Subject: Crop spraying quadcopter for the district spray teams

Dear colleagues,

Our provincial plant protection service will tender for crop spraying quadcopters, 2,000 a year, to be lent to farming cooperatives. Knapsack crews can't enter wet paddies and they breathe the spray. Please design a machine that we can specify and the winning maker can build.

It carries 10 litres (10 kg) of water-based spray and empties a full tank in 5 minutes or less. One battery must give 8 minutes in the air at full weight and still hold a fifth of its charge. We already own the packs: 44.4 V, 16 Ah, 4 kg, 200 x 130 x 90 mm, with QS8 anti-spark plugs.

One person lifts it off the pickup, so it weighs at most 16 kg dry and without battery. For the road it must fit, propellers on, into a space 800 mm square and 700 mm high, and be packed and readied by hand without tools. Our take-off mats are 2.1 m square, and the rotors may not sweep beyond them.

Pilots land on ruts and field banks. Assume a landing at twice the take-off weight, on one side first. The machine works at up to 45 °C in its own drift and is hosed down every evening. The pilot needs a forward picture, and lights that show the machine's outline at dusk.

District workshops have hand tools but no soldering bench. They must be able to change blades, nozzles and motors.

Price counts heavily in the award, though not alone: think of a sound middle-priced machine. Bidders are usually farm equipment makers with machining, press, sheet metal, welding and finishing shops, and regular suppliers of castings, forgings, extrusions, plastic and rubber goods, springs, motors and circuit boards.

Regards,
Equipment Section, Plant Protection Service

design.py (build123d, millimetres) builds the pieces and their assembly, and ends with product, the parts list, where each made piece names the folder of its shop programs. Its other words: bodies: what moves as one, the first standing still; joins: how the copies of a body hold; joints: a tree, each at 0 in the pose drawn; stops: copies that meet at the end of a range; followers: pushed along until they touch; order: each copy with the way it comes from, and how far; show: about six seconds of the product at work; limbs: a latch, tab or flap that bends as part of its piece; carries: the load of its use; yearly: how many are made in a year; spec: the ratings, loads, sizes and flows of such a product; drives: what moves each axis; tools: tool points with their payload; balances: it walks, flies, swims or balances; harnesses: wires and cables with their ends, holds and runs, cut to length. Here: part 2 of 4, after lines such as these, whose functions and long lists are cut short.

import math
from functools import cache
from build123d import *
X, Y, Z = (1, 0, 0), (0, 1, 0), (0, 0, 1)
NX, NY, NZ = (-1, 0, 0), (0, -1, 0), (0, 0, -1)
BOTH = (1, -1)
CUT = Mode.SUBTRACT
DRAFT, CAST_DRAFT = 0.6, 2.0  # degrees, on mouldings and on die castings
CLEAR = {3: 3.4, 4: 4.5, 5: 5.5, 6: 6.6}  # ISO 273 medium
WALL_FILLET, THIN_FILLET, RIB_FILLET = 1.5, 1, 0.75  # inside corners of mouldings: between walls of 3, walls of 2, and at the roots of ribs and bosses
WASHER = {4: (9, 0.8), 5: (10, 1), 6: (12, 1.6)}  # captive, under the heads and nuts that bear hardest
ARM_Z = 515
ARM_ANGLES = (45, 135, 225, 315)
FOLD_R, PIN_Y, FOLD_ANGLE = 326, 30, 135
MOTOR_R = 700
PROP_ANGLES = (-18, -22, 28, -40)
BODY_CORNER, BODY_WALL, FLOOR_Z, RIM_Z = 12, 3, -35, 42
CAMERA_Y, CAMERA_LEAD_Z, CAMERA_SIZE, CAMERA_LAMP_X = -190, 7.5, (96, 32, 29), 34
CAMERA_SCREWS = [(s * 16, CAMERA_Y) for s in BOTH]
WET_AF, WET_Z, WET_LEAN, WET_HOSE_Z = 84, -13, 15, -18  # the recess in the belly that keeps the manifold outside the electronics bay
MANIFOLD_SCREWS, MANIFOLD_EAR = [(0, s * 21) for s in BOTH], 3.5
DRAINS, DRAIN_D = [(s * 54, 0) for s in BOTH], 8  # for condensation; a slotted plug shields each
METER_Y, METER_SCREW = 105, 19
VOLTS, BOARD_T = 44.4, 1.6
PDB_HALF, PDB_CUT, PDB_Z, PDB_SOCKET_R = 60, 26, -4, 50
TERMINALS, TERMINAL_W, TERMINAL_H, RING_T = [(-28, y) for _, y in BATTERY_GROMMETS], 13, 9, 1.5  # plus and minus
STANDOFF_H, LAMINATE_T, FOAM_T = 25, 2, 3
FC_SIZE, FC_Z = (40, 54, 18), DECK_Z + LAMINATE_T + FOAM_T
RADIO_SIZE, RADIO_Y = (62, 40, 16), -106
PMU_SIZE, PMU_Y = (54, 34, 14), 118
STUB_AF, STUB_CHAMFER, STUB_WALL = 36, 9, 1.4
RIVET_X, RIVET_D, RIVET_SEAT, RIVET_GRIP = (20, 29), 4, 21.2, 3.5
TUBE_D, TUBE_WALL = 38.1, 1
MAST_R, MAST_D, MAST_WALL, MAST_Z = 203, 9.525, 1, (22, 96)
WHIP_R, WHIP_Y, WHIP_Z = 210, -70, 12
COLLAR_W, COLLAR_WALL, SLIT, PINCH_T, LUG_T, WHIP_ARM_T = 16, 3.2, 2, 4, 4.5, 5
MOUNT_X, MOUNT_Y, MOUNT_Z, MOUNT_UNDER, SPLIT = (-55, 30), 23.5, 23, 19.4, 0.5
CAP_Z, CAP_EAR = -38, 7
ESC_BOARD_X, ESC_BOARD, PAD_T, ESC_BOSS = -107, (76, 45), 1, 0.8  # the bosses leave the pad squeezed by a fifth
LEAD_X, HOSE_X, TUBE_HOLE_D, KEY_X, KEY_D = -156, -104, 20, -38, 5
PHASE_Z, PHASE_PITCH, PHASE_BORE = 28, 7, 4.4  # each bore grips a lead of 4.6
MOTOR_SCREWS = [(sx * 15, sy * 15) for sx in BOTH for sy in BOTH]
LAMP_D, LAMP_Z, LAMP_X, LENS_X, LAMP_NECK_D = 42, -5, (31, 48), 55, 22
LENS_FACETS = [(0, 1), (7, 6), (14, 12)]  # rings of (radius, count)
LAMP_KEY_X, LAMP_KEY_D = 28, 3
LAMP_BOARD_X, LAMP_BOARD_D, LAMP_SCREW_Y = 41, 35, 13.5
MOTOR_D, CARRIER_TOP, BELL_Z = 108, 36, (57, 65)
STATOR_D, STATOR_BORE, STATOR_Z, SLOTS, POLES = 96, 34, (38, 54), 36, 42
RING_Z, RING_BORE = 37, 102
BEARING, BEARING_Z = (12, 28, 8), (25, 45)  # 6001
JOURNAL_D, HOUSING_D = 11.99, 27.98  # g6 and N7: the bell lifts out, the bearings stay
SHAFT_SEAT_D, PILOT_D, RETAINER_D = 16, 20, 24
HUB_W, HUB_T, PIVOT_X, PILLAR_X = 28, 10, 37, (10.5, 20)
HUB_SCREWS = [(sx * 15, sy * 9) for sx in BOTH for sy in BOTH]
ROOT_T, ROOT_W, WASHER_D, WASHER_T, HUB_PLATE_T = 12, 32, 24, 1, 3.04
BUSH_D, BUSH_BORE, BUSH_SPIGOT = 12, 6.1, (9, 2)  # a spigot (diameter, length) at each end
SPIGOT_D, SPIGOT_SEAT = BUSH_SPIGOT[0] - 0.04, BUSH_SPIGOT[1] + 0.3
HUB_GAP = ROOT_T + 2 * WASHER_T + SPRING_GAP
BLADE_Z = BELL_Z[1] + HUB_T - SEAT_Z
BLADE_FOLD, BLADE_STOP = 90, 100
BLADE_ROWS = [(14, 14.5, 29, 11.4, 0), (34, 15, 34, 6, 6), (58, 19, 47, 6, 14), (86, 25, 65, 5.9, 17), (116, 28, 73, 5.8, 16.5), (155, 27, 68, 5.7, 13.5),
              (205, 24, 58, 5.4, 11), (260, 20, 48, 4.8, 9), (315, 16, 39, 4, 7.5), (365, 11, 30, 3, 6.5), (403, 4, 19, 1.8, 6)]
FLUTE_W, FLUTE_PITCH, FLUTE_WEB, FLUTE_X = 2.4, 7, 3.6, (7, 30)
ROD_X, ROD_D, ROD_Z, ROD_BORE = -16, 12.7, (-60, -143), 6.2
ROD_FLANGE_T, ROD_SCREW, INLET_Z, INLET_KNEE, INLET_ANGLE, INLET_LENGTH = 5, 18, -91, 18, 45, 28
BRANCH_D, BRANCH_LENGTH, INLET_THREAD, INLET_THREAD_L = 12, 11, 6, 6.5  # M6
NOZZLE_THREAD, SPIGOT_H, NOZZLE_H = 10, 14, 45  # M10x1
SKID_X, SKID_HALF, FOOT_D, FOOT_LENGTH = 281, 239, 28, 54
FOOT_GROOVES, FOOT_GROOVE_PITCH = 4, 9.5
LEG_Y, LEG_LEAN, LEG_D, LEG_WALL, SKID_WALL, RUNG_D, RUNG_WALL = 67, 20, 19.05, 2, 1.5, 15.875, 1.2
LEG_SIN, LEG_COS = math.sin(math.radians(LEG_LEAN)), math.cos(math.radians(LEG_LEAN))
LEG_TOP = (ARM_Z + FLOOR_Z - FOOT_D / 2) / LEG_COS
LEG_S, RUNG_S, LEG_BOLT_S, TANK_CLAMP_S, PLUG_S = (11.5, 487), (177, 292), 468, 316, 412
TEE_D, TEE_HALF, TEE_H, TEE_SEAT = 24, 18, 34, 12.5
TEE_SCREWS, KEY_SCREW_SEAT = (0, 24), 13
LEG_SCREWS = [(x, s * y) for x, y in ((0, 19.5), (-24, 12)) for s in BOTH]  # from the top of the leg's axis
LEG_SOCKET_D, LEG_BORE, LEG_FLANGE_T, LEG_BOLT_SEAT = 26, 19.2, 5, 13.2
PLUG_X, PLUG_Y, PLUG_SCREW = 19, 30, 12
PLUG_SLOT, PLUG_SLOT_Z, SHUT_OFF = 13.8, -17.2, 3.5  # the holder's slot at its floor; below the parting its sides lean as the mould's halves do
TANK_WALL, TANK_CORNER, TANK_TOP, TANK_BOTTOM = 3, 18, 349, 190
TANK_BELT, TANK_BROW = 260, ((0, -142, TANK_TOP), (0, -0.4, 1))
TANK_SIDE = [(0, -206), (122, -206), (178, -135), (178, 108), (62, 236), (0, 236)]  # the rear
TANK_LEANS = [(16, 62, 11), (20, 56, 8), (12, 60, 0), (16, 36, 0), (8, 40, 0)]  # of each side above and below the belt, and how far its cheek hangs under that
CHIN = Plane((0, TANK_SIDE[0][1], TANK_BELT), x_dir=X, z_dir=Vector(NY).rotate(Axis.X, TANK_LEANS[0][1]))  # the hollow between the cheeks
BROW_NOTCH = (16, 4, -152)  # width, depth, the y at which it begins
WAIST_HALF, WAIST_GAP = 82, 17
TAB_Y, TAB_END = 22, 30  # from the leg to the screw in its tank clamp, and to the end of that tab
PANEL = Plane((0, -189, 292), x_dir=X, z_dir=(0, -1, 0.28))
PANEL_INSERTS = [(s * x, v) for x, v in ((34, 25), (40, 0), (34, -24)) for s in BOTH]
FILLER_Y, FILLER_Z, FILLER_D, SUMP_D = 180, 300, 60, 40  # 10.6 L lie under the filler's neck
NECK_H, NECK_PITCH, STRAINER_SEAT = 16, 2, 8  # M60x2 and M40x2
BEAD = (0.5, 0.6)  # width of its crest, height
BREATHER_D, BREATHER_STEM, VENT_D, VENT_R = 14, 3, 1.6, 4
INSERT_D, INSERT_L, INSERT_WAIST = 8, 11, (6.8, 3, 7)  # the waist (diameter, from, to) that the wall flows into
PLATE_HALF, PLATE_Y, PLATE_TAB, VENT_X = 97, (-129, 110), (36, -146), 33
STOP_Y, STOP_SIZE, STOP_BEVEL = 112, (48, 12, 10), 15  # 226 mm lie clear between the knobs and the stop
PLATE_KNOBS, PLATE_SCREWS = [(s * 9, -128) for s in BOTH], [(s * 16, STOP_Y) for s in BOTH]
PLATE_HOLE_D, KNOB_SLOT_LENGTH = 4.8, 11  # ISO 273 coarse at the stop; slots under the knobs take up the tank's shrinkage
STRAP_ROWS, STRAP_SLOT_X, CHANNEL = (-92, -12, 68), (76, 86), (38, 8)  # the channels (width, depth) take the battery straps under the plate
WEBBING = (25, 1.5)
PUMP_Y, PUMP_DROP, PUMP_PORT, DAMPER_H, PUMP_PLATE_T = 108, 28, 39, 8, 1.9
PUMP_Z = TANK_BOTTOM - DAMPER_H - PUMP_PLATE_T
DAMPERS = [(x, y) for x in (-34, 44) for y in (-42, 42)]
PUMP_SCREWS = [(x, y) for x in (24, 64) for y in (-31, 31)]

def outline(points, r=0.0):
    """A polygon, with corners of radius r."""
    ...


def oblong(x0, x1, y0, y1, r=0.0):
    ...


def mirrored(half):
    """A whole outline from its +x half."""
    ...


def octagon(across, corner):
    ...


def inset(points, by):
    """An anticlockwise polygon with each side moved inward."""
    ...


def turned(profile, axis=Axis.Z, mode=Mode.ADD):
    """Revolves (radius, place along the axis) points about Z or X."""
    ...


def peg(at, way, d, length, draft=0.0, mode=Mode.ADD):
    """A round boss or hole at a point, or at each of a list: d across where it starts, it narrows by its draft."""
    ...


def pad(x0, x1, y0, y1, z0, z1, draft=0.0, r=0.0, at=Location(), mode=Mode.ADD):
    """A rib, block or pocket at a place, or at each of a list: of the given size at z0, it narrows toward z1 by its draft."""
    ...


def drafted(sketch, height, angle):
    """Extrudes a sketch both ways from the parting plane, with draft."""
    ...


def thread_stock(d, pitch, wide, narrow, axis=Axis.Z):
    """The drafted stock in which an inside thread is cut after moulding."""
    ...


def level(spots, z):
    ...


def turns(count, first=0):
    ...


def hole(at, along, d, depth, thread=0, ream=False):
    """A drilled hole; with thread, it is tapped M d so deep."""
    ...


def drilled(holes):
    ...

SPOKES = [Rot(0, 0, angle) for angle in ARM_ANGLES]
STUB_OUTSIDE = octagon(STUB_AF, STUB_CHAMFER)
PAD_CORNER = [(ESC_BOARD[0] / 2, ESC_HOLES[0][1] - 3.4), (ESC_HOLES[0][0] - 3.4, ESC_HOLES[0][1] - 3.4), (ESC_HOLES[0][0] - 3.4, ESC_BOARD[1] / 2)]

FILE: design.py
PAD_OUTLINE = mirrored([*((x, -y) for x, y in PAD_CORNER[::-1]), *PAD_CORNER])  # notched for the bosses


@cache
def make_thermal_pad():
    with BuildPart() as p:
        extrude(outline(PAD_OUTLINE, 1), PAD_T)
    return p.part


LAMP_HOLES = [hole((LAMP_KEY_X, 0, LAMP_NECK_D / 2 - LAMP_Z + 0.5), NZ, LAMP_KEY_D, 4)]


@cache
def make_lamp_housing(machined=True):
    x0, x1 = LAMP_X
    r = LAMP_D / 2
    with BuildPart() as p:
        turned([(0, x0), (r - 1.2, x0), (r - 0.2, x0 + 1), (r, x1), (r - 2, x1), (r - 2.2, x0 + 2), (0, x0 + 2)], Axis.X)
        peg((x0, 0, -LAMP_Z), NX, LAMP_NECK_D + 0.04, 7, DRAFT)
        peg((x0 + 2, 0, -LAMP_Z), NX, LAMP_NECK_D - 4.4, 9, DRAFT, CUT)
        for s in BOTH:
            peg((x0 + 2, s * LAMP_SCREW_Y, 0), X, 5, LAMP_BOARD_X - x0 - 2, 1)
            peg((LAMP_BOARD_X, s * LAMP_SCREW_Y, 0), NX, 1.7, 6.5, mode=CUT)
        if machined:
            drilled(LAMP_HOLES)
    return p.part


@cache
def make_lamp_board():
    with BuildPart() as p:
        with BuildSketch():
            Circle(LAMP_BOARD_D / 2)
            with GridLocations(2 * LAMP_SCREW_Y, 0, 2, 1):
                Circle(1.25, mode=CUT)
        extrude(amount=BOARD_T)
    return p.part


@cache
def make_lamp_lens():
    x, r = LAMP_X[1], LAMP_D / 2
    with BuildPart() as p:
        turned([(0, LENS_X), (10, LENS_X - 0.3), (r - 3.5, LENS_X - 1.2), (r - 0.1, LENS_X - 4), (r, x), (r - 2.05, x), (r - 2.1, x - 2.5), (r - 3.5, x - 2.5),
                (r - 3.7, LENS_X - 4.2), (r - 5, LENS_X - 3.2), (10, LENS_X - 2.4), (0, LENS_X - 2.1)], Axis.X)
        facet = loft([Pos(0, 0, z) * outline(octagon(af, 0.3 * af)) for z, af in ((-1.5, 6.2), (-0.3, 6), (0.7, 2.4))], ruled=True, mode=Mode.PRIVATE)
        for radius, count in LENS_FACETS:
            with Locations(Plane.YZ.offset(LENS_X)), PolarLocations(radius, count):
                add(facet)
    return p.part


# Motor

BEARING_TOP = BEARING_Z[1] + BEARING[2]
CARRIER_BORE = [(12, BEARING_TOP + 2), (12, BEARING_TOP), (HOUSING_D / 2, BEARING_TOP), (HOUSING_D / 2, MOUNT_Z + 0.5), (HOUSING_D / 2 + 0.5, MOUNT_Z)]
CARRIER_DISH = [(MOTOR_D / 2 - 7, MOUNT_Z), (MOTOR_D / 2 - 1, MOUNT_Z + 3), (MOTOR_D / 2 - 0.5, CARRIER_TOP), (MOTOR_D / 2 - 2.5, CARRIER_TOP), (MOTOR_D / 2 - 3.2, MOUNT_Z + 4.2),
                (MOTOR_D / 2 - 7.5, MOUNT_Z + 2.2), (26, MOUNT_Z + 2.2), (25.2, MOUNT_Z + 7), (18.9, MOUNT_Z + 7), (18.5, STATOR_Z[0])]
CARRIER_SEAT = [(STATOR_BORE / 2 - 0.02, STATOR_Z[0]), (STATOR_BORE / 2 - 0.02, BEARING_TOP + 1.5), (STATOR_BORE / 2 - 0.52, BEARING_TOP + 2)]
CARRIER_HOLES = [hole((x, y, MOUNT_Z), Z, 4, 11, thread=9) for x, y in MOTOR_SCREWS]


@cache
def lead_notch():
    with BuildPart() as p:
        pad(-MOTOR_D / 2 - 2, 11 - MOTOR_D / 2, -10.5, 10.5, CARRIER_TOP + 1, MOUNT_Z - 1, 3)
    return p.part


@cache
def make_stator_carrier():
    with BuildPart() as p:
        turned(CARRIER_BORE + CARRIER_DISH + CARRIER_SEAT)
        add(lead_notch(), mode=CUT)
        drilled(CARRIER_HOLES)
    return p.part


BELL_CROWN = [(24, BELL_Z[1]), (MOTOR_D / 2 - 2, BELL_Z[0] + 4), (MOTOR_D / 2, BELL_Z[0] + 2.5), (MOTOR_D / 2, BELL_Z[0])]
BELL_SPIGOT = [(RING_BORE / 2 - 0.02, BELL_Z[0]), (RING_BORE / 2 - 0.02, BELL_Z[0] - 2.1), (RING_BORE / 2 - 0.42, BELL_Z[0] - 2.5)]
BELL_UNDER = [(49, BELL_Z[0] - 2.5), (48.4, BELL_Z[0] + 2.2), (23.2, BELL_Z[1] - 2.4), (22.4, BELL_Z[0])]
BELL_BORE = [(SHAFT_SEAT_D / 2, BELL_Z[0]), (SHAFT_SEAT_D / 2, BELL_Z[1] - 0.5), (SHAFT_SEAT_D / 2 + 0.5, BELL_Z[1])]
BELL_HOLES = [hole((x, y, BELL_Z[1]), NZ, 4, 12, thread=10) for x, y in HUB_SCREWS]


@cache
def make_bell():
    with BuildPart() as p:
        turned(BELL_CROWN + BELL_SPIGOT + BELL_UNDER + BELL_BORE)
        drilled(BELL_HOLES)
    return p.part


SHAFT_END, SHAFT_TOP = BEARING_Z[0] + 0.5, BELL_Z[1] + 3  # it ends short, so that the end screw clamps both inner rings and their spacer
SHAFT_PROFILE = [(JOURNAL_D / 2 - 0.5, SHAFT_END), (JOURNAL_D / 2, SHAFT_END + 0.5), (JOURNAL_D / 2, BEARING_TOP), (SHAFT_SEAT_D / 2 - 0.3, BEARING_TOP),
                 (SHAFT_SEAT_D / 2 + 0.02, BEARING_TOP + 1), (SHAFT_SEAT_D / 2 + 0.02, BELL_Z[1]), (PILOT_D / 2 - 0.02, BELL_Z[1]), (PILOT_D / 2 - 0.02, SHAFT_TOP - 0.5), (PILOT_D / 2 - 0.52, SHAFT_TOP)]
SHAFT_HOLE = hole((0, 0, SHAFT_END), Z, 5, 15, thread=12)


@cache
def make_motor_shaft():  # the bell's seat is knurled
    with BuildPart() as p:
        turned([(0, SHAFT_END), *SHAFT_PROFILE, (0, SHAFT_TOP)])
        drilled([SHAFT_HOLE])
    return p.part


OUTER_SPACER, INNER_SPACER = (24.4, BEARING[1] - 0.2), (BEARING[0] + 0.1, 15.4)  # bore, outside
SPACER_H = BEARING_Z[1] - BEARING_Z[0] - BEARING[2]


def spacer(bore, d, height):
    with BuildPart() as p:
        turned([(bore / 2, 0), (d / 2, 0), (d / 2, height - 0.3), (d / 2 - 0.3, height), (bore / 2, height)])
    return p.part


@cache
def make_bearing_spacer():
    return spacer(*OUTER_SPACER, SPACER_H)


@cache
def make_shaft_spacer():
    return spacer(*INNER_SPACER, SPACER_H)


RETAINER_BORE = 21
RETAINER_PROFILE = [(RETAINER_D / 2 - 0.43, MOUNT_Z - 3), (RETAINER_D / 2 - 0.03, MOUNT_Z - 2.6), (RETAINER_D / 2 - 0.03, MOUNT_Z), (HOUSING_D / 2 - 0.03, MOUNT_Z), (HOUSING_D / 2 - 0.03, BEARING_Z[0] - 0.1)]


@cache
def make_bearing_retainer():  # it also centres the motor on its mount
    with BuildPart() as p:
        turned([(RETAINER_BORE / 2, MOUNT_Z - 3), *RETAINER_PROFILE, (RETAINER_BORE / 2, RETAINER_PROFILE[-1][1])])
    return p.part


@cache
def make_stator():
    z0, z1 = STATOR_Z
    with BuildPart() as p:
        with BuildSketch(Plane.XY.offset(z0)):
            Circle(STATOR_D / 2)
            with PolarLocations(STATOR_D / 2 - 7, SLOTS, 180 / SLOTS):
                Rectangle(16, 2, mode=CUT)
            Circle(STATOR_BORE / 2, mode=CUT)
        extrude(amount=z1 - z0)
        with Locations((0, 0, (z0 + z1) / 2)), PolarLocations(STATOR_D / 2 - 8, SLOTS):
            Box(11, 5.2, z1 - z0 + 5)
        pad(-32, -27, -11, 11, PHASE_Z - 2.5, z0)  # where the three leads leave the winding
    return p.part


@cache
def make_magnet_ring():
    with BuildPart() as p:
        turned([(RING_BORE / 2, RING_Z), (MOTOR_D / 2 - 1, RING_Z), (MOTOR_D / 2 - 1, BELL_Z[0]), (RING_BORE / 2, BELL_Z[0])])
        with Locations((0, 0, sum(STATOR_Z) / 2)), PolarLocations(STATOR_D / 2 + 2, POLES):
            Box(3, 6, STATOR_Z[1] - STATOR_Z[0])
    return p.part


@cache
def ring(bore, d, height):
    with BuildPart() as p:
        turned([(bore / 2, 0), (d / 2, 0), (d / 2, height), (bore / 2, height)])
    return p.part


# Propeller

HUB_HOLES = [*(hole((x, y, HUB_T + HUB_GAP), NZ, CLEAR[4], HUB_T + HUB_GAP) for x, y in HUB_SCREWS), *(hole((s * PIVOT_X, 0, HUB_T), NZ, 6, HUB_T, thread=HUB_T) for s in BOTH),
             *(hole((s * PIVOT_X, 0, HUB_T), NZ, BUSH_SPIGOT[0], SPIGOT_SEAT) for s in BOTH)]
HUB_PLATE_HOLES = [hole((s * PIVOT_X, 0, HUB_PLATE_T), NZ, BUSH_SPIGOT[0], HUB_PLATE_T + 2, ream=True) for s in BOTH]
OVERFOLD = math.radians(BLADE_STOP - BLADE_FOLD)  # a pillar's bevels stop the blade's root flat
PILLAR_BEVEL = [(PILLAR_X[1], ((PIVOT_X - PILLAR_X[1]) * math.cos(OVERFOLD) - ROOT_W / 2) / math.sin(OVERFOLD)),
                (PIVOT_X - (ROOT_W + HUB_W * math.sin(OVERFOLD)) / 2 / math.cos(OVERFOLD), HUB_W / 2)]
PILLAR = [(PILLAR_X[0], -HUB_W / 2), *((x, -y) for x, y in PILLAR_BEVEL[::-1]), *PILLAR_BEVEL, (PILLAR_X[0], HUB_W / 2)]


@cache
def make_hub():
    with BuildPart() as p:
        with BuildSketch():
            SlotCenterToCenter(2 * PIVOT_X, HUB_W)
            Circle(PILOT_D / 2, mode=CUT)
        extrude(amount=HUB_T)
        with BuildSketch(Plane.XY.offset(HUB_T)), Locations(*turns(2)):
            add(outline(PILLAR))
        extrude(amount=HUB_GAP)
        drilled(HUB_HOLES)
    return p.part


@cache
def make_hub_plate(machined=True):
    with BuildPart() as p:
        with BuildSketch():
            SlotCenterToCenter(2 * PIVOT_X, HUB_W)
            Circle(6, mode=CUT)
            with Locations(*HUB_SCREWS):
                Circle(CLEAR[4] / 2, mode=CUT)
        extrude(amount=HUB_PLATE_T)
        if machined:
            drilled(HUB_PLATE_HOLES)
    return p.part


BUSH_END = [(BUSH_D / 2, 0), (SPIGOT_D / 2, 0), (SPIGOT_D / 2, BUSH_SPIGOT[1] - 0.3), (SPIGOT_D / 2 - 0.3, BUSH_SPIGOT[1])]  # from a shoulder outward


@cache
def make_blade_bush():  # its spigots carry the blade's pull into hub and plate, and the pivot screw only clamps
    end = [*BUSH_END, (BUSH_BORE / 2, BUSH_SPIGOT[1])]
    with BuildPart() as p:
        turned([*((r, -z) for r, z in end[::-1]), *((r, HUB_GAP + z) for r, z in end)])
    return p.part


def chord_point(row, u, side=0):
    """(y, z) on a blade section, u of the chord behind the leading edge: on its back (1), face (-1) or mean line (0)."""
    span, lead, chord, thick, angle = row
    y = lead - u * chord
    half = 1.3 * (thick - 0.3) * math.sqrt(u) * (1 - u) + 0.45 * u
    camber = 0.12 * chord * u * (1 - u) * min(angle / 6, 1)
    return y, y * math.tan(math.radians(angle)) + camber + side * half


def aerofoil(row):
    stations = [1 - math.cos(math.pi * k / 14) for k in range(8)]
    points = [Vector(row[0], *chord_point(row, u, side)) for side, us in ((-1, stations[:0:-1]), (1, stations)) for u in us]
    return Face(Wire([Edge.make_spline(points, parameters=list(range(len(points)))), Edge.make_line(points[-1], points[0])]))


def round_nosed(r, length):
    """A half circle about the pivot, and a strip as wide that runs on along x."""
    with BuildSketch() as s:
        with BuildLine():
            Polyline((0, -r), (length, -r), (length, r), (0, r))
            ThreePointArc((0, r), (-r, 0), (0, -r))
        make_face()
    return s.sketch


def root_flutes():
    """Two straight flutes, and one that runs round the eye."""
    with BuildSketch() as s:
        add(round_nosed(1.5 * FLUTE_PITCH + FLUTE_W / 2, FLUTE_X[1]))
        add(round_nosed(1.5 * FLUTE_PITCH - FLUTE_W / 2, FLUTE_X[1]), mode=CUT)
        with Locations((sum(FLUTE_X) / 2, 0)), GridLocations(0, FLUTE_PITCH, 1, 2):
            Rectangle(FLUTE_X[1] - FLUTE_X[0], FLUTE_W)
    return s.sketch


@cache
def make_blade_ccw():
    with BuildPart() as p:
        drafted(round_nosed(ROOT_W / 2, ROOT_W / 2), ROOT_T, 2)
        loft([aerofoil(row) for row in BLADE_ROWS])
        Cylinder(BUSH_D / 2 + 0.1, ROOT_T, mode=CUT)
        flutes = extrude(Pos(0, 0, FLUTE_WEB / 2) * root_flutes(), ROOT_T / 2, dir=Z, taper=-1, mode=Mode.PRIVATE)
        add([flutes, flutes.mirror(Plane.XY)], mode=CUT)
    return p.part


@cache
def make_blade_cw():
    with BuildPart() as p:
        add(make_blade_ccw())
        mirror(about=Plane.XZ, mode=Mode.REPLACE)
    return p.part


# Drop nozzle

@cache
def make_rod_socket():
    with BuildPart() as p:
        pad(-28, 28, -14, 14, CAP_Z, CAP_Z - ROD_FLANGE_T, 2, 10)
        turned([(0, CAP_Z), (10.5, CAP_Z), (10.5, CAP_Z - ROD_FLANGE_T), (9, CAP_Z - ROD_FLANGE_T - 2), (8.3, -83), (7.5, -84), (0, -84)])
        peg((0, 0, ROD_Z[0]), NZ, ROD_D, 30, mode=CUT)
        peg((0, 0, CAP_Z), NZ, 10, CAP_Z - ROD_Z[0] - 3, 1, CUT)
        for s in BOTH:
            peg((s * ROD_SCREW, 0, CAP_Z), NZ, 6, ROD_FLANGE_T, mode=CUT)
    return p.part


INLET = Pos(-INLET_KNEE, 0, INLET_Z) * Rot(0, -INLET_ANGLE, 0)
ROD_PROFILE = [(NOZZLE_THREAD / 2 - 0.7, ROD_Z[1] - SPIGOT_H), (NOZZLE_THREAD / 2, ROD_Z[1] - SPIGOT_H + 0.7), (NOZZLE_THREAD / 2, ROD_Z[1] - 2), (4.2, ROD_Z[1] - 2), (4.2, ROD_Z[1]), (ROD_D / 2, ROD_Z[1]), (ROD_D / 2, ROD_Z[0])]
ROD_BORE_TOP = INLET_Z + 4
BRANCH_FACE = (-BRANCH_LENGTH, 0, INLET_Z)
ROD_HOLES = [hole(BRANCH_FACE, X, INLET_THREAD, BRANCH_LENGTH - 0.5, thread=INLET_THREAD_L + 1.5)]


@cache
def make_drop_rod(machined=True):
    with BuildPart() as p:
        turned([(0, ROD_PROFILE[0][1]), *ROD_PROFILE, (0, ROD_Z[0])])
        peg(BRANCH_FACE, X, BRANCH_D, BRANCH_LENGTH)
        peg((0, 0, ROD_PROFILE[0][1]), Z, ROD_BORE, ROD_BORE_TOP - ROD_PROFILE[0][1], DRAFT, CUT)
        peg((0, 0, ROD_Z[0]), NZ, ROD_BORE + 1, ROD_Z[0] - ROD_BORE_TOP - 3, DRAFT, CUT)  # cored out, dry
        peg(BRANCH_FACE, X, 4.6, BRANCH_LENGTH - 4, DRAFT, CUT)
        if machined:
            drilled(ROD_HOLES)
    return p.part


@cache
def make_inlet_fitting():
    knee, arm, stem = INLET.position, Plane(INLET).z_dir, INLET_KNEE - BRANCH_LENGTH + INLET_THREAD_L
    with BuildPart() as p:
        with BuildSketch(Plane(BRANCH_FACE, z_dir=NX)):
            RegularPolygon(5, 6, major_radius=False)
        extrude(amount=3.5)
        with Locations(Plane(knee, z_dir=Y)):
            Cylinder(5.2, 10.4)
        peg(knee, X, INLET_THREAD, stem)
        peg(knee, arm, 9.8, INLET_LENGTH - 4)
        peg(knee, arm, 8, INLET_LENGTH)
        peg(knee + arm * INLET_LENGTH, -arm, 11, 2)  # the release ring
        peg(knee - arm, arm, 3.5, INLET_LENGTH + 1, mode=CUT)
        peg(knee, X, 3, stem, mode=CUT)
    return p.part


@cache
def make_nozzle_body():
    with BuildPart() as p:
        turned([(0, 0), (9, 0), (9, -6), (7.5, -7), (7.5, -14), (10, -16), (10, -35), (8, -37), (8, -NOZZLE_H - 8), (0, -NOZZLE_H - 8)])
        peg((12, 0, -25), NX, 16, 24)
        peg((-11, 0, -25), NX, 29, 14)  # the anti-drip valve's diaphragm cap
        peg((-25, 0, -25), NX, 17, 11, 8)
        with Locations(Plane((-18, 0, -25), z_dir=X)), PolarLocations(14.5, 8):
            Box(2.4, 3, 12)
        peg((0, 0, 0), NZ, NOZZLE_THREAD, SPIGOT_H + 1.5, mode=CUT)
        peg((0, 0, 0), NZ, 5, NOZZLE_H + 8, mode=CUT)
    return p.part


@cache
def make_nozzle_cap():
    with BuildPart() as p:
        turned([(8, 0), (12, 0), (12.5, -1), (12.5, -14), (10, -18), (6, -18), (5, -24), (0.6, -24), (0.6, -22), (2.5, -20), (2.5, -8), (8, -8)])
        with Locations((0, 0, -8)), PolarLocations(13.5, 2):
            Box(5, 3, 13)
        with Locations((0, 0, -8)), PolarLocations(12.4, 10, 18):
            Box(1.6, 2, 11)
        with Locations((0, 0, -24)):
            Box(12, 1.2, 3, mode=CUT)
    return p.part


# Landing gear

def tube(d, wall, z0, z1, plane=Plane.XY):
    with BuildSketch(plane.offset(z0)) as s:
        Circle(d / 2)
        Circle(d / 2 - wall, mode=CUT)
    extrude(s.sketch, z1 - z0)


# The tank clamp's screw sits where the leg's bending is nil; its hole runs through, so that all legs are alike
LEG_HOLES = [hole((0, LEG_D / 2, LEG_BOLT_S), NY, 4.2, LEG_D + 2), hole((0, LEG_D / 2, TANK_CLAMP_S), NY, 2.8, LEG_D + 2), hole((-LEG_D / 2, 0, TEE_SCREWS[1]), X, 2.8, 5)]


@cache
def make_leg():
    with BuildPart() as p:
        tube(LEG_D, LEG_WALL, *LEG_S)
        drilled(LEG_HOLES)
    return p.part


RUNG_HALF = LEG_Y - 6
RUNG_HOLES = [*(hole((s * LEG_Y, 0, -RUNG_D / 2), Z, LEG_D, RUNG_D + 1) for s in BOTH), hole((0, 0, -RUNG_D / 2), Z, 3, 4)]  # the copes, and a vent for the welds


@cache
def make_rung():
    with BuildPart() as p:
        tube(RUNG_D, RUNG_WALL, -RUNG_HALF, RUNG_HALF, Plane.YZ)
        drilled(RUNG_HOLES)
    return p.part


SKID_HOLES = [hole((-LEG_D / 2, 0, s * LEG_Y), X, 2.8, 5) for s in BOTH]


@cache
def make_skid():
    with BuildPart() as p:
        tube(LEG_D, SKID_WALL, -SKID_HALF, SKID_HALF)
        drilled(SKID_HOLES)
    return p.part


TEE_HOLES = [hole((-TEE_SEAT, 0, z), X, 3.7, 5) for z in TEE_SCREWS]


@cache
def make_skid_tee(machined=True):
    with BuildPart() as p:
        peg((0, -TEE_HALF, 0), Y, TEE_D, 2 * TEE_HALF)
        peg((0, 0, 0), Z, TEE_D - 0.4, TEE_H)
        fillet(p.edges().filter_by(GeomType.BSPLINE), THIN_FILLET)
        for z in TEE_SCREWS:
            peg((-10, 0, z), NX, 8, TEE_SEAT - 10, 3)
        for s in BOTH:
            peg((0, 0, 0), (0, s, 0), LEG_D + 0.05, TEE_HALF, -DRAFT, CUT)
        peg((0, 0, LEG_S[0]), Z, LEG_D + 0.2, TEE_H, -DRAFT, CUT)
        if machined:
            drilled(TEE_HOLES)
    return p.part


@cache
def make_foot():
    r = FOOT_D / 2
    with BuildPart() as p:
        turned([(0, 6), (r, 6), (r, 6 - FOOT_LENGTH), (0, 6 - FOOT_LENGTH)])
        fillet(p.edges().filter_by(GeomType.CIRCLE).sort_by(Axis.Z)[-1], 8)
        fillet(p.edges().filter_by(GeomType.CIRCLE).sort_by(Axis.Z)[0], 2)
        peg((0, 0, 0), NZ, LEG_D - 0.5, FOOT_LENGTH, mode=CUT)
        with Locations(*((0, 0, -k * FOOT_GROOVE_PITCH) for k in range(1, FOOT_GROOVES + 1))):
            Torus(r + 0.6, 1.5, mode=CUT)
    return p.part


LEVEL = Rot(0, LEG_LEAN, 0)  # a level frame, seen from a leg's
LEG_SOCKET_HOLES = [hole((0, 0, -40), Z, LEG_BORE, 47, ream=True), hole((0, LEG_BOLT_SEAT + 1, LEG_BOLT_S - LEG_TOP), NY, 4.2, 2 * LEG_BOLT_SEAT + 4),
                    *(hole((LEVEL * Pos(x, y, 0)).position, -Plane(LEVEL).z_dir, CLEAR[4], LEG_FLANGE_T + 1.5) for x, y in LEG_SCREWS)]
LEG_FLANGE = [(15, -11), (15, 11), (3, 27), (-31, 16.5), (-31, -16.5), (3, -27)]


@cache
def make_leg_socket(machined=True):
    with BuildPart() as p:
        peg((0, 0, 6), NZ, LEG_SOCKET_D + 1.6, 46, 1)
        split(bisect_by=Plane(LEVEL), keep=Keep.BOTTOM)
        loft([LEVEL * outline(LEG_FLANGE, 5), Pos(0, 0, -LEG_FLANGE_T / LEG_COS) * LEVEL * outline(inset(LEG_FLANGE, 0.3), 5)], ruled=True)
        for core in (Z, NZ):
            peg((0, 0, -LEG_FLANGE[0][0] * LEG_SIN), core, LEG_BORE - 1.8, 36, -1, CUT)
        if machined:
            drilled(LEG_SOCKET_HOLES)
    return p.part


PINCH_X = SLIT / 2 + PINCH_T


def slit_lugs(reach):
    """The two lugs of a slit collar, toward -y in its sketch."""
    return oblong(-PINCH_X, PINCH_X, -reach - 15, -reach + 2, 0.7)


def pinch_holes(reach):
    return [hole((-PINCH_X, -reach - 9.5, 0), X, CLEAR[4], 2 * PINCH_X + 1)]


TANK_CLAMP_HOLES = [*pinch_holes(LEG_D / 2), hole((-TAB_Y, WAIST_GAP, 0), NY, CLEAR[4], LUG_T + 2), hole((KEY_SCREW_SEAT, 0, 0), NX, 3.7, 5)]


def collar(bore, reach, extras=()):
    """A slit collar round the given section, drafted both ways from its middle."""
    with BuildSketch() as s:
        add(bore)
        offset(amount=COLLAR_WALL)
        for shape in (slit_lugs(reach), *extras):
            add(shape)
        add(bore, mode=CUT)
        add(oblong(-SLIT / 2, SLIT / 2, -reach - 20, 0), mode=CUT)
    drafted(s.sketch, COLLAR_W, DRAFT)


def leg_section():
    with BuildSketch() as s:
        Circle(LEG_D / 2)
    return s.sketch


@cache
def make_tank_clamp(machined=True):  # its tab lies on the tank's waist, and a screw into the leg sets its height and its turn
    tab = oblong(-TAB_END, -9, WAIST_GAP - LUG_T, WAIST_GAP)
    with BuildPart() as p:
        collar(leg_section(), LEG_D / 2, [oblong(-12.6, -9, 0, WAIST_GAP), tab, oblong(10, KEY_SCREW_SEAT, -4, 4)])
        if machined:
            drilled(TANK_CLAMP_HOLES)
    return p.part


PLUG_HOLDER_HOLES = [*pinch_holes(LEG_D / 2), *(hole((PLUG_X + s * PLUG_SCREW, PLUG_Y, 0), NY, 4, 6) for s in BOTH)]


def plug_slot():
    with BuildPart() as p:
        pad(PLUG_X - PLUG_SLOT / 2, PLUG_X + PLUG_SLOT / 2, PLUG_Y - 8, PLUG_Y + 3, PLUG_SLOT_Z, 0, -SHUT_OFF)
    return p.part


@cache
def make_plug_holder(machined=True):
    with BuildPart() as p:
        collar(leg_section(), LEG_D / 2, [oblong(-2, 3, LEG_D / 2, PLUG_Y - 2)])
        for end in (25, -25):
            pad(-3, PLUG_X + 18, PLUG_Y - LUG_T, PLUG_Y, 0, end, DRAFT, 1.5)
        add(plug_slot(), mode=CUT)
        half = PLUG_SLOT / 2 - PLUG_SLOT_Z * math.tan(math.radians(SHUT_OFF))
        pad(PLUG_X - half, PLUG_X + half, PLUG_Y - 8, PLUG_Y + 3, 0, 26, -DRAFT, mode=CUT)
        if machined:
            drilled(PLUG_HOLDER_HOLES)
    return p.part


# Antennas; a holder's sketch has y up, and z runs along the stub

STUB_PINCH = pinch_holes(STUB_AF / 2)
WHIP_HOLES = [*STUB_PINCH, hole((WHIP_Y, WHIP_Z, 0), NY, 6.5, 7)]


@cache
def make_mast_foot(machined=True):
    with BuildPart() as p:
        collar(outline(STUB_OUTSIDE), STUB_AF / 2)
        peg((0, STUB_AF / 2 + 1, 0), Y, 14.6, 21)
        peg((0, MAST_Z[0], 0), Y, MAST_D + 0.05, 20, -DRAFT, CUT)
        if machined:
            drilled(STUB_PINCH)
    return p.part


@cache
def make_mast():
    with BuildPart() as p:
        tube(MAST_D, MAST_WALL, *MAST_Z)
    return p.part


@cache
def make_mast_head():
    with BuildPart() as p:
        turned([(0, 2.5), (18, 2.5), (17.9, 0), (7.8, 0), (6.8, -1), (6.6, -10), (MAST_D / 2 + 0.14, -10), (MAST_D / 2 + 0.03, 0), (0, 0)])
    return p.part


@cache
def make_whip_holder(machined=True):
    with BuildPart() as p:
        collar(outline(STUB_OUTSIDE), STUB_AF / 2, [oblong(WHIP_Y - 24, -STUB_AF / 2 + 2, WHIP_Z - WHIP_ARM_T, WHIP_Z)])
        if machined:
            drilled(WHIP_HOLES)
    return p.part


# Tank

def tank_form(under):
    """The tank's outside, or its inside where under is the wall."""
    with BuildPart() as p:
        pad(-250, 250, -300, 300, TANK_BOTTOM + TANK_CORNER, TANK_TOP - TANK_CORNER)
        split(bisect_by=Plane(TANK_BROW[0], z_dir=TANK_BROW[1]).offset(-TANK_CORNER), keep=Keep.BOTTOM)
        for a, b, (above, below, cheek) in zip(TANK_SIDE, TANK_SIDE[1:], TANK_LEANS):
            for s in BOTH if a[1] != b[1] else (1,):
                out = Vector(s * (b[1] - a[1]), a[0] - b[0]).normalized()
                for lean, z in [(above, TANK_BELT), (-below, TANK_BELT - cheek)] + [(-6, TANK_BELT)] * (cheek > 0):
                    split(bisect_by=Plane(Vector(s * a[0], a[1], z) - out * TANK_CORNER, z_dir=out + (0, 0, math.tan(math.radians(lean)))), keep=Keep.BOTTOM)
        offset(amount=TANK_CORNER - under, kind=Kind.ARC)
        for hollow, over_belt in tank_hollows():
            with BuildPart(mode=CUT):
                add(hollow)
                offset(amount=HOLLOW_R + under, kind=Kind.ARC)
                if over_belt:
                    split(bisect_by=Plane.XY.offset(TANK_BELT))
                    mirror(about=Plane.XY.offset(TANK_BELT))
    return p.part


HOLLOW_R = 5  # in the tank's recesses

@cache
def tank_hollows():
    """Waists for the legs, channels for the straps, the filler's deck, and the front's panel, notch and chin, each less its corner radius."""
    r = HOLLOW_R
    with BuildPart() as waists:
        for turn in (0, 180):
            leg = Rot(0, 0, turn) * Pos(SKID_X, 0, FOOT_D / 2) * Rot(0, -LEG_LEAN, 0)
            extrude(leg * Pos(0, 0, 180) * outline([(r - WAIST_GAP, r - WAIST_HALF), (30, -WAIST_HALF - 24), (30, WAIST_HALF + 24), (r - WAIST_GAP, WAIST_HALF - r)]), 230)
    # the middle channel runs out at both sides, and drains the others by two that lie under the plate's vents
    lanes = [oblong(r - half, half - r, y + r - CHANNEL[0] / 2, y - r + CHANNEL[0] / 2) for y, half in zip(STRAP_ROWS, (PLATE_HALF - 2, 230, PLATE_HALF - 2))]
    drains = [oblong(s * VENT_X - 5, s * VENT_X + 5, STRAP_ROWS[0], STRAP_ROWS[-1]) for s in BOTH]
    channels = [extrude(Pos(0, 0, TANK_TOP - depth + r) * lane, 20, dir=Z, mode=Mode.PRIVATE) for group, depth in ((lanes, CHANNEL[1]), (drains, CHANNEL[1] - 0.5)) for lane in group]
    with BuildPart() as deck:
        y = FILLER_Y - FILLER_D / 2 - 12 + r
        extrude(Plane.YZ * outline([(y, FILLER_Z + r), (300, FILLER_Z + r), (300, 380), (y - 18, 380)]), 230, both=True)
    with BuildPart() as panel:
        loft([PANEL.offset(r + e) * outline(mirrored([(56 + e, -70), (32 + e, 70)])) for e in (0, 20)], ruled=True)
    with BuildPart() as chin:
        loft([CHIN.offset(r + e) * outline(mirrored([(half, -150), (half, 40)])) for e, half in ((10, 30), (40, 190))], ruled=True)
    with BuildPart() as notch:
        width, depth, y = BROW_NOTCH
        extrude(Plane.YZ * outline([(y - r, TANK_TOP + r - depth), (y - 22, TANK_TOP - 19), (y - 60, TANK_TOP - 19), (y - 60, TANK_TOP + 20), (y - r - 1, TANK_TOP + 20)]), width / 2 - r, both=True)
    return [(solid, part is waists or part is panel) for part in (waists, *channels, deck, panel, chin, notch) for solid in part.solids()]


NECKS = [(Pos(0, FILLER_Y, FILLER_Z), FILLER_D), (Pos(0, 0, TANK_BOTTOM) * Rot(180, 0, 0), SUMP_D)]
WAIST_SEATS = [turn * Pos(SKID_X, s * (LEG_Y - TAB_Y), FOOT_D / 2) * Rot(0, -LEG_LEAN, 0) * Pos(-WAIST_GAP, 0, TANK_CLAMP_S) * Rot(0, 90, 0) for turn in turns(2) for s in BOTH]
TANK_INSERTS = [*WAIST_SEATS, *(Pos(x, y, TANK_TOP) for x, y in PLATE_KNOBS + PLATE_SCREWS),
                *(Pos(x, PUMP_Y + y, TANK_BOTTOM) * Rot(180, 0, 0) for x, y in DAMPERS), *(PANEL.location * Pos(u, v) for u, v in PANEL_INSERTS)]
INSERT_PROFILE = [(INSERT_D / 2 - 0.5, -INSERT_L), (INSERT_D / 2, 0.5 - INSERT_L), (INSERT_D / 2, -INSERT_WAIST[2] - 1), (INSERT_WAIST[0] / 2, -INSERT_WAIST[2]),
                  (INSERT_WAIST[0] / 2, -INSERT_WAIST[1]), (INSERT_D / 2, 1 - INSERT_WAIST[1]), (INSERT_D / 2, 0)]


def tank_with_bosses(under):
    """The inserts are screwed to the mould, so the wall closes over each of them in a blind boss."""
    with BuildPart() as boss:
        if under:
            peg((0, 0, 1), NZ, INSERT_D + 2 * under, INSERT_L + under + 1)
            fillet(boss.edges().sort_by(Axis.Z)[0], under + 0.5)
        else:
            turned([(0, -INSERT_L), *INSERT_PROFILE[:-1], (INSERT_D / 2, 1), (0, 1)])
    with BuildPart() as p:
        add(tank_form(under))
        with Locations(*TANK_INSERTS):
            add(boss.part, mode=CUT)
    return p.part


@cache
def make_tank():
    with BuildPart() as p:
        add(tank_with_bosses(0))
        add(tank_with_bosses(TANK_WALL), mode=CUT)
        for at, d in NECKS:
            peg(at.position, -Plane(at).z_dir, d, TANK_WALL + 1, mode=CUT)
    return p.part


@cache
def tank_neck(d):  # a narrow bead on its rim sinks into the gasket by hand
    r, rim = d / 2, NECK_H - BEAD[1]
    with BuildPart() as p:
        turned([(r - 4.5, -TANK_WALL), (r, -TANK_WALL), (r, 0), (r + 5, 0), (r + 5, 2.5), (r, 2.5), (r, rim), (r - 0.8, rim), (r - 1.5 + BEAD[0] / 2, NECK_H),
                (r - 1.5 - BEAD[0] / 2, NECK_H), (r - 2.2, rim), (r - 3, rim), (r - 3, NECK_H - STRAINER_SEAT), (r - 4.5, NECK_H - STRAINER_SEAT)])
    return p.part


GASKET_T, GASKET_SQUEEZE, CAP_WALL, CAP_SKIRT, CAP_RELIEF, CAP_LAND = 2, 0.3, 3, 14, 4, 0.6


def screw_cap(d, grips, machined):
    """A cap over a neck of thread diameter d; z = 0 is the gasket's land."""
    r = d / 2
    turned([(0, CAP_LAND), (r - 4.8, CAP_LAND), (r - 4.6, 0), (r, 0), (r, 0.6 - CAP_SKIRT), (r + 0.6, -CAP_SKIRT), (r + CAP_WALL, -CAP_SKIRT),
            (r + CAP_WALL - 0.3, CAP_WALL - 1.5), (r + 1, CAP_WALL), (0, CAP_WALL)])
    pad(r + 1.5, r + CAP_WALL + 1.5, -1.5, 1.5, -CAP_SKIRT, 1, 1, at=turns(grips, 180 / grips))
    if not machined:
        thread_stock(d, NECK_PITCH, 0.6 - CAP_SKIRT, 0)


@cache
def make_filler_cap(machined=True):
    with BuildPart() as p:
        screw_cap(FILLER_D, 18, machined)
        Hole(BREATHER_STEM / 2)
        with PolarLocations(VENT_R, 4):  # vents over the breather valve's umbrella
            Hole(VENT_D / 2)
    return p.part


@cache
def make_breather_valve():  # its umbrella lies under the vents: it lets air in, and liquid presses it shut
    r, stem = BREATHER_D / 2, BREATHER_STEM / 2
    with BuildPart() as p:
        turned([(0, -1), (stem + 1, -1), (r, CAP_LAND - 0.4), (r, CAP_LAND + 0.1), (r - 1, CAP_LAND + 0.1), (stem + 1, 0), (stem + 1, CAP_LAND), (stem, CAP_LAND),
                (stem, CAP_WALL), (stem + 0.6, CAP_WALL), (stem - 0.5, CAP_WALL + 2), (0, CAP_WALL + 2)])
    return p.part


OUTLET_BOSS, PORT_D, PORT_PITCH = 10.6, 12, 1.5  # M12x1.5 for the elbow


@cache
def make_outlet_cap(machined=True):
    with BuildPart() as p:
        screw_cap(SUMP_D, 12, machined)
        peg((0, 0, CAP_LAND), Z, 19, OUTLET_BOSS - CAP_LAND, 1)
        peg((0, 0, 0), Z, PORT_D, OUTLET_BOSS, mode=CUT)
        if not machined:
            thread_stock(PORT_D, PORT_PITCH, CAP_LAND, OUTLET_BOSS)
    return p.part


@cache
def make_filler_gasket():
    return ring(FILLER_D - 9, FILLER_D - 0.5, GASKET_T)


@cache
def make_outlet_gasket():
    return ring(SUMP_D - 9, SUMP_D - 0.5, GASKET_T)


@cache
def make_strainer():
    r = SUMP_D / 2 - 3.1
    with BuildPart() as p:
        turned([(r - 2, 0), (r, 0), (r, STRAINER_SEAT), (r - 3, STRAINER_SEAT), (r - 4, 34), (0, 34), (0, 33), (r - 5, 33), (r - 4, STRAINER_SEAT - 1.5), (r - 2, STRAINER_SEAT - 1.5)])
        with Locations((0, 0, 21)), PolarLocations(r - 4, 10):
            Box(6, 4, 19, mode=CUT)
    return p.part


VENT_SLOTS = [(s * VENT_X, -72 + 19.5 * k, s * 40) for s in BOTH for k in range(9)]  # x, y, angle
STRAP_SLOTS = [(s * x, y, 90) for s in BOTH for x in STRAP_SLOT_X for y in STRAP_ROWS]
SLOT_W, VENT_LENGTH, STRAP_SLOT_LENGTH = 4.763, 44, 34
KNOB_SLOTS = [(x, y, 90) for x, y in PLATE_KNOBS]
STOP_TOP = STOP_SIZE[0] - 2 * STOP_SIZE[2] * math.tan(math.radians(STOP_BEVEL))
STOP_HOLES = [hole((x, 0, STOP_SIZE[2]), NZ, PLATE_HOLE_D, STOP_SIZE[2] + 1) for x, _ in PLATE_SCREWS]


@cache
def make_battery_plate():
    with BuildPart() as p:
        with BuildSketch():
            add(outline(mirrored([(PLATE_TAB[0] - 8, PLATE_TAB[1]), (PLATE_TAB[0] + 4, PLATE_Y[0]), (PLATE_HALF, PLATE_Y[0]), (PLATE_HALF, PLATE_Y[1]),
                                  (STOP_SIZE[0] / 2 + 10, PLATE_Y[1]), (STOP_SIZE[0] / 2 + 2, STOP_Y + STOP_SIZE[1] / 2)]), 5))
            for slots, length in ((VENT_SLOTS, VENT_LENGTH), (STRAP_SLOTS, STRAP_SLOT_LENGTH), (KNOB_SLOTS, KNOB_SLOT_LENGTH)):
                with Locations(*(Pos(x, y) * Rot(0, 0, angle) for x, y, angle in slots)):
                    SlotOverall(length, SLOT_W, mode=CUT)
            with Locations(*PLATE_SCREWS):
                Circle(PLATE_HOLE_D / 2, mode=CUT)
        extrude(amount=LAMINATE_T)
    return p.part


@cache
def make_battery_stop():
    length, width, height = STOP_SIZE
    with BuildPart() as p:
        extrude(Plane.XZ * outline(mirrored([(length / 2, 0), (STOP_TOP / 2, height)])), width / 2, both=True)
        drilled(STOP_HOLES)
    return p.part


@cache
def make_battery_strap():  # threaded through the plate, its tails tucked into the channel until a battery is fitted
    width, t = WEBBING
    inner, outer = STRAP_SLOT_X
    over, lie = LAMINATE_T + t / 2, [-t / 2 - k * (t + 0.1) for k in range(4)]
    path = [(inner, lie[1]), (-outer, lie[1]), (-outer, over), (-inner, over), (-inner, lie[0]), (inner, lie[0]), (inner, over), (outer, over),
            (outer, lie[3]), (-outer, lie[3]), (-outer, lie[2]), (inner, lie[2])]
    with BuildPart() as p:
        with BuildSketch(Plane.XZ):
            for (x0, z0), (x1, z1) in zip(path, path[1:]):
                add(oblong(min(x0, x1) - t / 2, max(x0, x1) + t / 2, min(z0, z1) - t / 2, max(z0, z1) + t / 2))
        extrude(amount=width / 2, both=True)
    return p.part


@cache
def make_pump_plate():
    with BuildPart() as p:
        with BuildSketch():
            add(oblong(-43, 73, -51, 51, 8))
            add(oblong(-24, 10, -30, 30, 6), mode=CUT)
            with Locations(*DAMPERS, *PUMP_SCREWS):
                Circle(CLEAR[4] / 2, mode=CUT)
        extrude(amount=PUMP_PLATE_T)
    return p.part


# Bought units

def socket_screw(d, length, head, key):
    with BuildPart() as p:
        turned([(0, -length), (d / 2 - 0.4, -length), (d / 2, 0.4 - length), (d / 2, 0), *head, (0, head[-1][1])])
        with BuildSketch(Plane.XY.offset(head[-1][1])):
            RegularPolygon(key / 2, 6, major_radius=False)
        extrude(amount=-0.6 * head[-1][1], mode=CUT)
    return p.part


@cache
def cap_screw(d, length):  # ISO 4762
    r, key = {3: (2.75, 2.5), 4: (3.5, 3)}[d]
    return socket_screw(d, length, [(r, 0), (r, 0.9 * d), (0.9 * r, d)], key)


@cache
def button_screw(d, length):  # ISO 7380
    r, key = {3: (2.85, 2), 4: (3.8, 2.5), 5: (4.75, 3), 6: (5.25, 4)}[d]
    return socket_screw(d, length, [(r, 0), (r, 0.1 * d), (0.85 * r, 0.3 * d), (0.5 * r, 0.55 * d)], key)


@cache
def tapping_screw(d, length):
    with BuildPart() as p:
        turned([(0, -length), (0.1 * d, -length), (d / 2, 0.8 * d - length), (d / 2, 0), (0.95 * d, 0), (0.95 * d, 0.48 * d), (0.62 * d, 0.83 * d), (0, 0.83 * d)])
        pad(-d / 2, d / 2, -0.1 * d, 0.1 * d, 0.35 * d, d, at=turns(4)[:2], mode=CUT)
    return p.part


@cache
def lock_nut(d):  # ISO 10511
    flats, m, height = {4: (7, 3.2, 5), 5: (8, 4.7, 6.2)}[d]
    with BuildPart() as p:
        with BuildSketch():
            RegularPolygon(flats / 2, 6, major_radius=False)
        extrude(amount=m)
        peg((0, 0, m), Z, flats - 0.4, height - m, 15)
        Hole(d / 2)
    return p.part


@cache
def make_arm_rivet():  # as set
    head = [(RIVET_D / 2, 0), (3.5, 0), (3, 1.1), (2, 1.9), (0.8, 2.4), (0, 2.4)]
    with BuildPart() as p:
        turned([*((r, -RIVET_GRIP - z) for r, z in head[::-1]), *head])
    return p.part


@cache
def with_washer(fastener, d, *length):
    """A screw or nut with its captive washer, which bears at z = 0."""
    across, thickness = WASHER[d]
    with BuildPart() as p:
        add(ring(d, across, thickness))
        add(Pos(0, 0, thickness) * fastener(d, *length))
    return p.part


@cache
def grommet(bore, seat):  # for a 3 mm wall
    with BuildPart() as p:
        r = seat / 2
        turned([(bore / 2, 4), (r + 0.5, 4), (r + 2, 2.5), (r + 2, 1.5), (r, 1.5), (r, -1.6), (r + 0.6, -1.6), (r - 0.3, -3.5), (bore / 2, -3.5)])
    return p.part


@cache
def make_drain_guard():  # its head stops a jet from below, and its slot lets water out and air in
    r = DRAIN_D / 2
    with BuildPart() as p:
        turned([(0, 5), (r + 5.5, 5), (r + 6, 4.5), (r + 6, 1.5), (r, 1.5), (r, -1.6), (r + 0.6, -1.6), (r - 0.3, -3.5), (0, -3.5)])
        pad(-r - 7, r + 7, -1.5, 1.5, -4, 3.5, mode=CUT)
    return p.part


@cache
def make_hose_grommet():  # as it lies on the curve of the arm tube
    with BuildPart() as groove:
        tube(TUBE_D, TUBE_WALL, -TUBE_HOLE_D, TUBE_HOLE_D, Plane.YZ)
        peg((0, 0, 0), Z, TUBE_HOLE_D, TUBE_D, mode=CUT)
    with BuildPart() as p:
        tube(TUBE_D + 2.4, TUBE_WALL + 2.4, -TUBE_HOLE_D, TUBE_HOLE_D, Plane.YZ)
        turned([(0, 10), (TUBE_HOLE_D / 2 + 0.8, 10), (TUBE_HOLE_D / 2 + 1.3, 22), (0, 22)], mode=Mode.INTERSECT)
        add(groove.part, mode=CUT)
        peg((0, 0, 0), Z, 16, TUBE_D, mode=CUT)
    return p.part


LIMITER_H, LIMITER_FLANGE = ROD_FLANGE_T - 0.6, 1


@cache
def make_rod_limiter():
    with BuildPart() as p:
        turned([(2.15, 0), (3, 0), (3, LIMITER_H), (5, LIMITER_H), (5, LIMITER_H + LIMITER_FLANGE), (2.15, LIMITER_H + LIMITER_FLANGE)])
    return p.part


@cache
def make_tank_insert():  # knurled against turning
    with BuildPart() as p:
        turned([(0, -INSERT_L), *INSERT_PROFILE, (2, 0), (2, 1.5 - INSERT_L), (0, 1.5 - INSERT_L)])
    return p.part


@cache
def make_power_terminal():
    with BuildPart() as p:
        extrude(oblong(-TERMINAL_W / 2, TERMINAL_W / 2, -TERMINAL_W / 2, TERMINAL_W / 2), -TERMINAL_H)
        Hole(2.5)
    return p.part


@cache
def make_standoff():
    with BuildPart() as p:
        with BuildSketch():
            RegularPolygon(2.75, 6, major_radius=False)
        extrude(amount=STANDOFF_H)
        peg((0, 0, 0), NZ, 3, 6)
        peg((0, 0, STANDOFF_H), NZ, 3, 9, mode=CUT)
    return p.part


@cache
def make_damper():
    with BuildPart() as p:
        turned([(0, 7), (2, 7), (2, 0), (6.5, 0), (6.5, -1.5), (5.5, -DAMPER_H / 2), (6.5, 1.5 - DAMPER_H), (6.5, -DAMPER_H), (2, -DAMPER_H), (2, -2), (0, -2)])
    return p.part


# JST GH sockets in the tops of the avionics: x, y, the way of the row, pins
FC_SOCKETS = {"motor 1": (13, 23, X, 3), "motor 2": (-16, 9, Y, 3), "motor 3": (-13, -23, X, 3), "motor 4": (16, -9, Y, 3),
              "power": (-11, 23, X, 6), "flow": (2, 23, X, 3), "pump": (16, 9, Y, 2), "gps": (-16, -9, Y, 4), "radio": (8, -23, X, 5)}
RADIO_SOCKETS = {"link": (8, 14, X, 5), "camera": (0, -14, X, 8)}
PMU_SOCKETS = {"out": (-8, -11, X, 6)}


def avionics_case(size, sockets):
    with BuildPart() as p:
        extrude(oblong(-size[0] / 2, size[0] / 2, -size[1] / 2, size[1] / 2, 3), size[2])
        chamfer(p.edges().group_by(Axis.Z)[-1], 0.8)
        for x, y, row, pins in sockets.values():
            with Locations(Plane((x, y, size[2]), x_dir=row)):
                Box(1.25 * pins + 1.6, 4.4, 6.4, mode=CUT)
    return p.part


@cache
def make_camera():
    w, deep, h = CAMERA_SIZE
    with BuildPart() as p:
        with BuildSketch(Plane.XZ), Locations((0, h / 2)):
            SlotOverall(w, h)
        extrude(amount=deep / 2, both=True)
        fillet(p.edges().group_by(Axis.Y)[0], 3)
        pad(-27, 27, 5 - deep / 2, deep / 2, h - 1, h + 5, 25, 5)
        peg((0, -deep / 2, h / 2), NY, 21, 4, 15)
        peg((0, -deep / 2 - 4, h / 2), Y, 15, 2.5, 45, CUT)
        peg([(s * CAMERA_LAMP_X, -deep / 2, h / 2) for s in BOTH], Y, 17, 4, mode=CUT)
        peg([(x, 0, 0) for x, _ in CAMERA_SCREWS], Z, 3, 7, mode=CUT)
    return p.part


@cache
def make_camera_lamp():
    with BuildPart() as p:
        turned([(0, -4), (8.5, -4), (8.5, 0.5), (7.5, 0.5), (3, -2), (2, -0.5), (0, 0)])
    return p.part


@cache
def make_gps_puck():
    with BuildPart() as p:
        turned([(0, 0), (24, 0), (27.5, 3), (27.5, 10), (25.5, 14), (21, 15.5), (20.5, 15), (20, 15.7), (0, 16.5)])
    return p.part


@cache
def make_whip_antenna():
    with BuildPart() as p:
        turned([(0, -12), (3.175, -12), (3.175, 0), (5, 0), (5, 20), (4, 24), (3.2, 86), (2, 88), (0, 88)])
    return p.part


@cache
def make_antenna_nut():  # SMA, 1/4-36
    with BuildPart() as p:
        with BuildSketch():
            RegularPolygon(4, 6, major_radius=False)
            Circle(3.175, mode=CUT)
        extrude(amount=2.5)
    return p.part


PLUG_PIN_Z, PLUG_BACK = 9, 12


@cache
def make_battery_plug():
    with BuildPart() as p:
        extrude(Plane.XZ * oblong(-7, 7, -17, 17, 5), PLUG_BACK)
        extrude(Plane.XZ * oblong(-16, 16, -21, 21, 5), -2.5)
        extrude(Plane.XZ * oblong(-8.5, 8.5, -19, 19, 7), -13)
        extrude(Plane.XZ.offset(-4) * oblong(-7, 7, -17.5, 17.5, 6), -10, mode=CUT)
        peg([(s * PLUG_SCREW, 0, 0) for s in BOTH], Y, 3.2, 3, mode=CUT)
        peg([(0, 4, s * PLUG_PIN_Z) for s in BOTH], Y, 8, 9)
    return p.part


MANIFOLD_PORT = (26, 0, 15)  # each outlet's mouth, in its arm's frame above the belly
ELBOW_DROP, ELBOW_REACH, METER_DROP, METER_REACH = 11, 22, 13, 34


@cache
def make_manifold():
    (x, y, z), top = MANIFOLD_PORT, WET_Z - FLOOR_Z
    with BuildPart() as p:
        peg((0, 0, 0), Z, 30, top)
        pad(-5, 5, -MANIFOLD_SCREWS[0][1] - 5, MANIFOLD_SCREWS[0][1] + 5, top - MANIFOLD_EAR, top, r=4)
        peg(level(MANIFOLD_SCREWS, top), NZ, 3.2, MANIFOLD_EAR, mode=CUT)
        for arm in SPOKES:
            peg((arm * Pos(x, y, z)).position, -Plane(arm).x_dir, 11, 20)
        for arm in SPOKES:
            peg((arm * Pos(x, y, z)).position, -Plane(arm).x_dir, 4, x, mode=CUT)
        peg((0, 0, 0), Z, 12, 12, mode=CUT)
        peg((0, 0, 11), Z, 22, 8, mode=CUT)
    return p.part


@cache
def make_elbow():
    with BuildPart() as p:
        with BuildSketch():
            RegularPolygon(8.5, 6, major_radius=False)
        extrude(amount=-3.5)
        peg((0, 0, 0), Z, 12, 10)
        peg((0, 0, 0), NZ, 15, ELBOW_DROP + 7.5)
        peg((0, 0, -ELBOW_DROP), X, 14, ELBOW_REACH)
        peg((0, 0, 10), NZ, 7, ELBOW_DROP + 14, mode=CUT)
        peg((0, 0, -ELBOW_DROP), X, 6, ELBOW_REACH, mode=CUT)
    return p.part


@cache
def make_flow_meter():
    with BuildPart() as p:
        extrude(oblong(-9, 9, -METER_SCREW - 5, METER_SCREW + 5, 4), -2.5)
        peg((0, 0, 0), NZ, 29, 22)
        peg((-METER_REACH, 0, -METER_DROP), X, 14, 2 * METER_REACH)
        peg((-METER_REACH, 0, -METER_DROP), X, 6, 2 * METER_REACH, mode=CUT)
        peg([(0, s * METER_SCREW, 0) for s in BOTH], NZ, 3.2, 3, mode=CUT)
    return p.part


PUMP_END = 76


@cache
def make_pump():  # 92 x 78 x 54
    with BuildPart() as p:
        extrude(Plane.YZ.offset(-16) * oblong(-25, 25, -25, 25, 9), 30)
        peg((14, 0, 0), X, 52, PUMP_END - 14)
        pad(-5, 5, -36, 36, PUMP_DROP - 9, PUMP_DROP, at=[Pos(x, 0) for x, _ in PUMP_SCREWS[::2]])
        peg((0, -PUMP_PORT, 0), Y, 15, 2 * PUMP_PORT)
        peg((0, -PUMP_PORT, 0), Y, 6, 2 * PUMP_PORT, mode=CUT)
        turned([(0, 8), (4.02, 8), (4.02, 14), (14, 14), (14, 26), (4.02, 26), (4.02, 34), (16, 34), (16, 66), (4.02, 66), (4.02, 73), (1, 73), (1, PUMP_END), (0, PUMP_END)], Axis.X, CUT)
        peg(level(PUMP_SCREWS, PUMP_DROP), NZ, 4, 9, mode=CUT)
    return p.part


@cache
def make_pump_rotor():
    with BuildPart() as p:
        peg((8.1, 0, 0), X, 8, 64.8)
        peg((35, 0, 0), X, 30, 30)
        peg((16, 0, 1.5), X, 22, 8)  # the eccentric that works the diaphragm
    return p.part


# Where every copy stands

FLIP = Rot(180, 0, 0)
TO_X, TO_NX, TO_Y, TO_NY = Rot(0, 90, 0), Rot(0, -90, 0), Rot(-90, 0, 0), Rot(90, 0, 0)  # where z then points
BODY = Pos(0, 0, ARM_Z)
ARMS = [BODY * spoke for spoke in SPOKES]
FOLDS = [arm * Pos(FOLD_R, 0) for arm in ARMS]
MOTORS = [arm * Pos(MOTOR_R, 0) for arm in ARMS]
PROPS = [motor * Rot(0, 0, prop - arm) for motor, prop, arm in zip(MOTORS, PROP_ANGLES, ARM_ANGLES)]
PIVOTS = [prop * turn * Pos(PIVOT_X, 0, BLADE_Z) for prop in PROPS for turn in turns(2)]
RODS = [motor * Pos(ROD_X, 0) for motor in MOTORS]
LAMPS = [motor * Pos(0, 0, LAMP_Z) for motor in MOTORS]
SKIDS = [turn * Pos(SKID_X, 0, FOOT_D / 2) * Rot(0, -LEG_LEAN, 0) for turn in turns(2)]
LEGS = [skid * Pos(0, s * LEG_Y) for skid in SKIDS for s in BOTH]  # right rear, right front, left front, left rear
CLAMPS = [leg * Pos(0, 0, TANK_CLAMP_S) * Rot(0, 0, 90) for leg in LEGS]
PLUG_HOLDER = LEGS[2] * Pos(0, 0, PLUG_S)
PLUG = PLUG_HOLDER * Pos(PLUG_X, PLUG_Y)
MAST = ARMS[1] * Pos(MAST_R, 0)
MAST_FOOT = MAST * Plane.YZ.location
WHIP_HOLDER = ARMS[0] * Plane.YZ.offset(WHIP_R).location
WHIP = ARMS[0] * Pos(WHIP_R, WHIP_Y, WHIP_Z)
FC, RADIO, PMU = BODY * Pos(0, 0, FC_Z), BODY * Pos(0, RADIO_Y, BODY_WALL), BODY * Pos(0, PMU_Y, BODY_WALL)
TERMINAL_TOPS = [BODY * Pos(x, y, PDB_Z + BOARD_T + TERMINAL_H) for x, y in TERMINALS]
CAMERA = BODY * Pos(0, CAMERA_Y, BODY_WALL)
PUMP_PLATE = Pos(0, PUMP_Y, PUMP_Z)
PUMP = PUMP_PLATE * Pos(0, 0, -PUMP_DROP)
METER = BODY * Pos(0, METER_Y, FLOOR_Z)
SEATED = GASKET_T - GASKET_SQUEEZE
FILLER_CAP = Pos(0, FILLER_Y, FILLER_Z + NECK_H + SEATED)
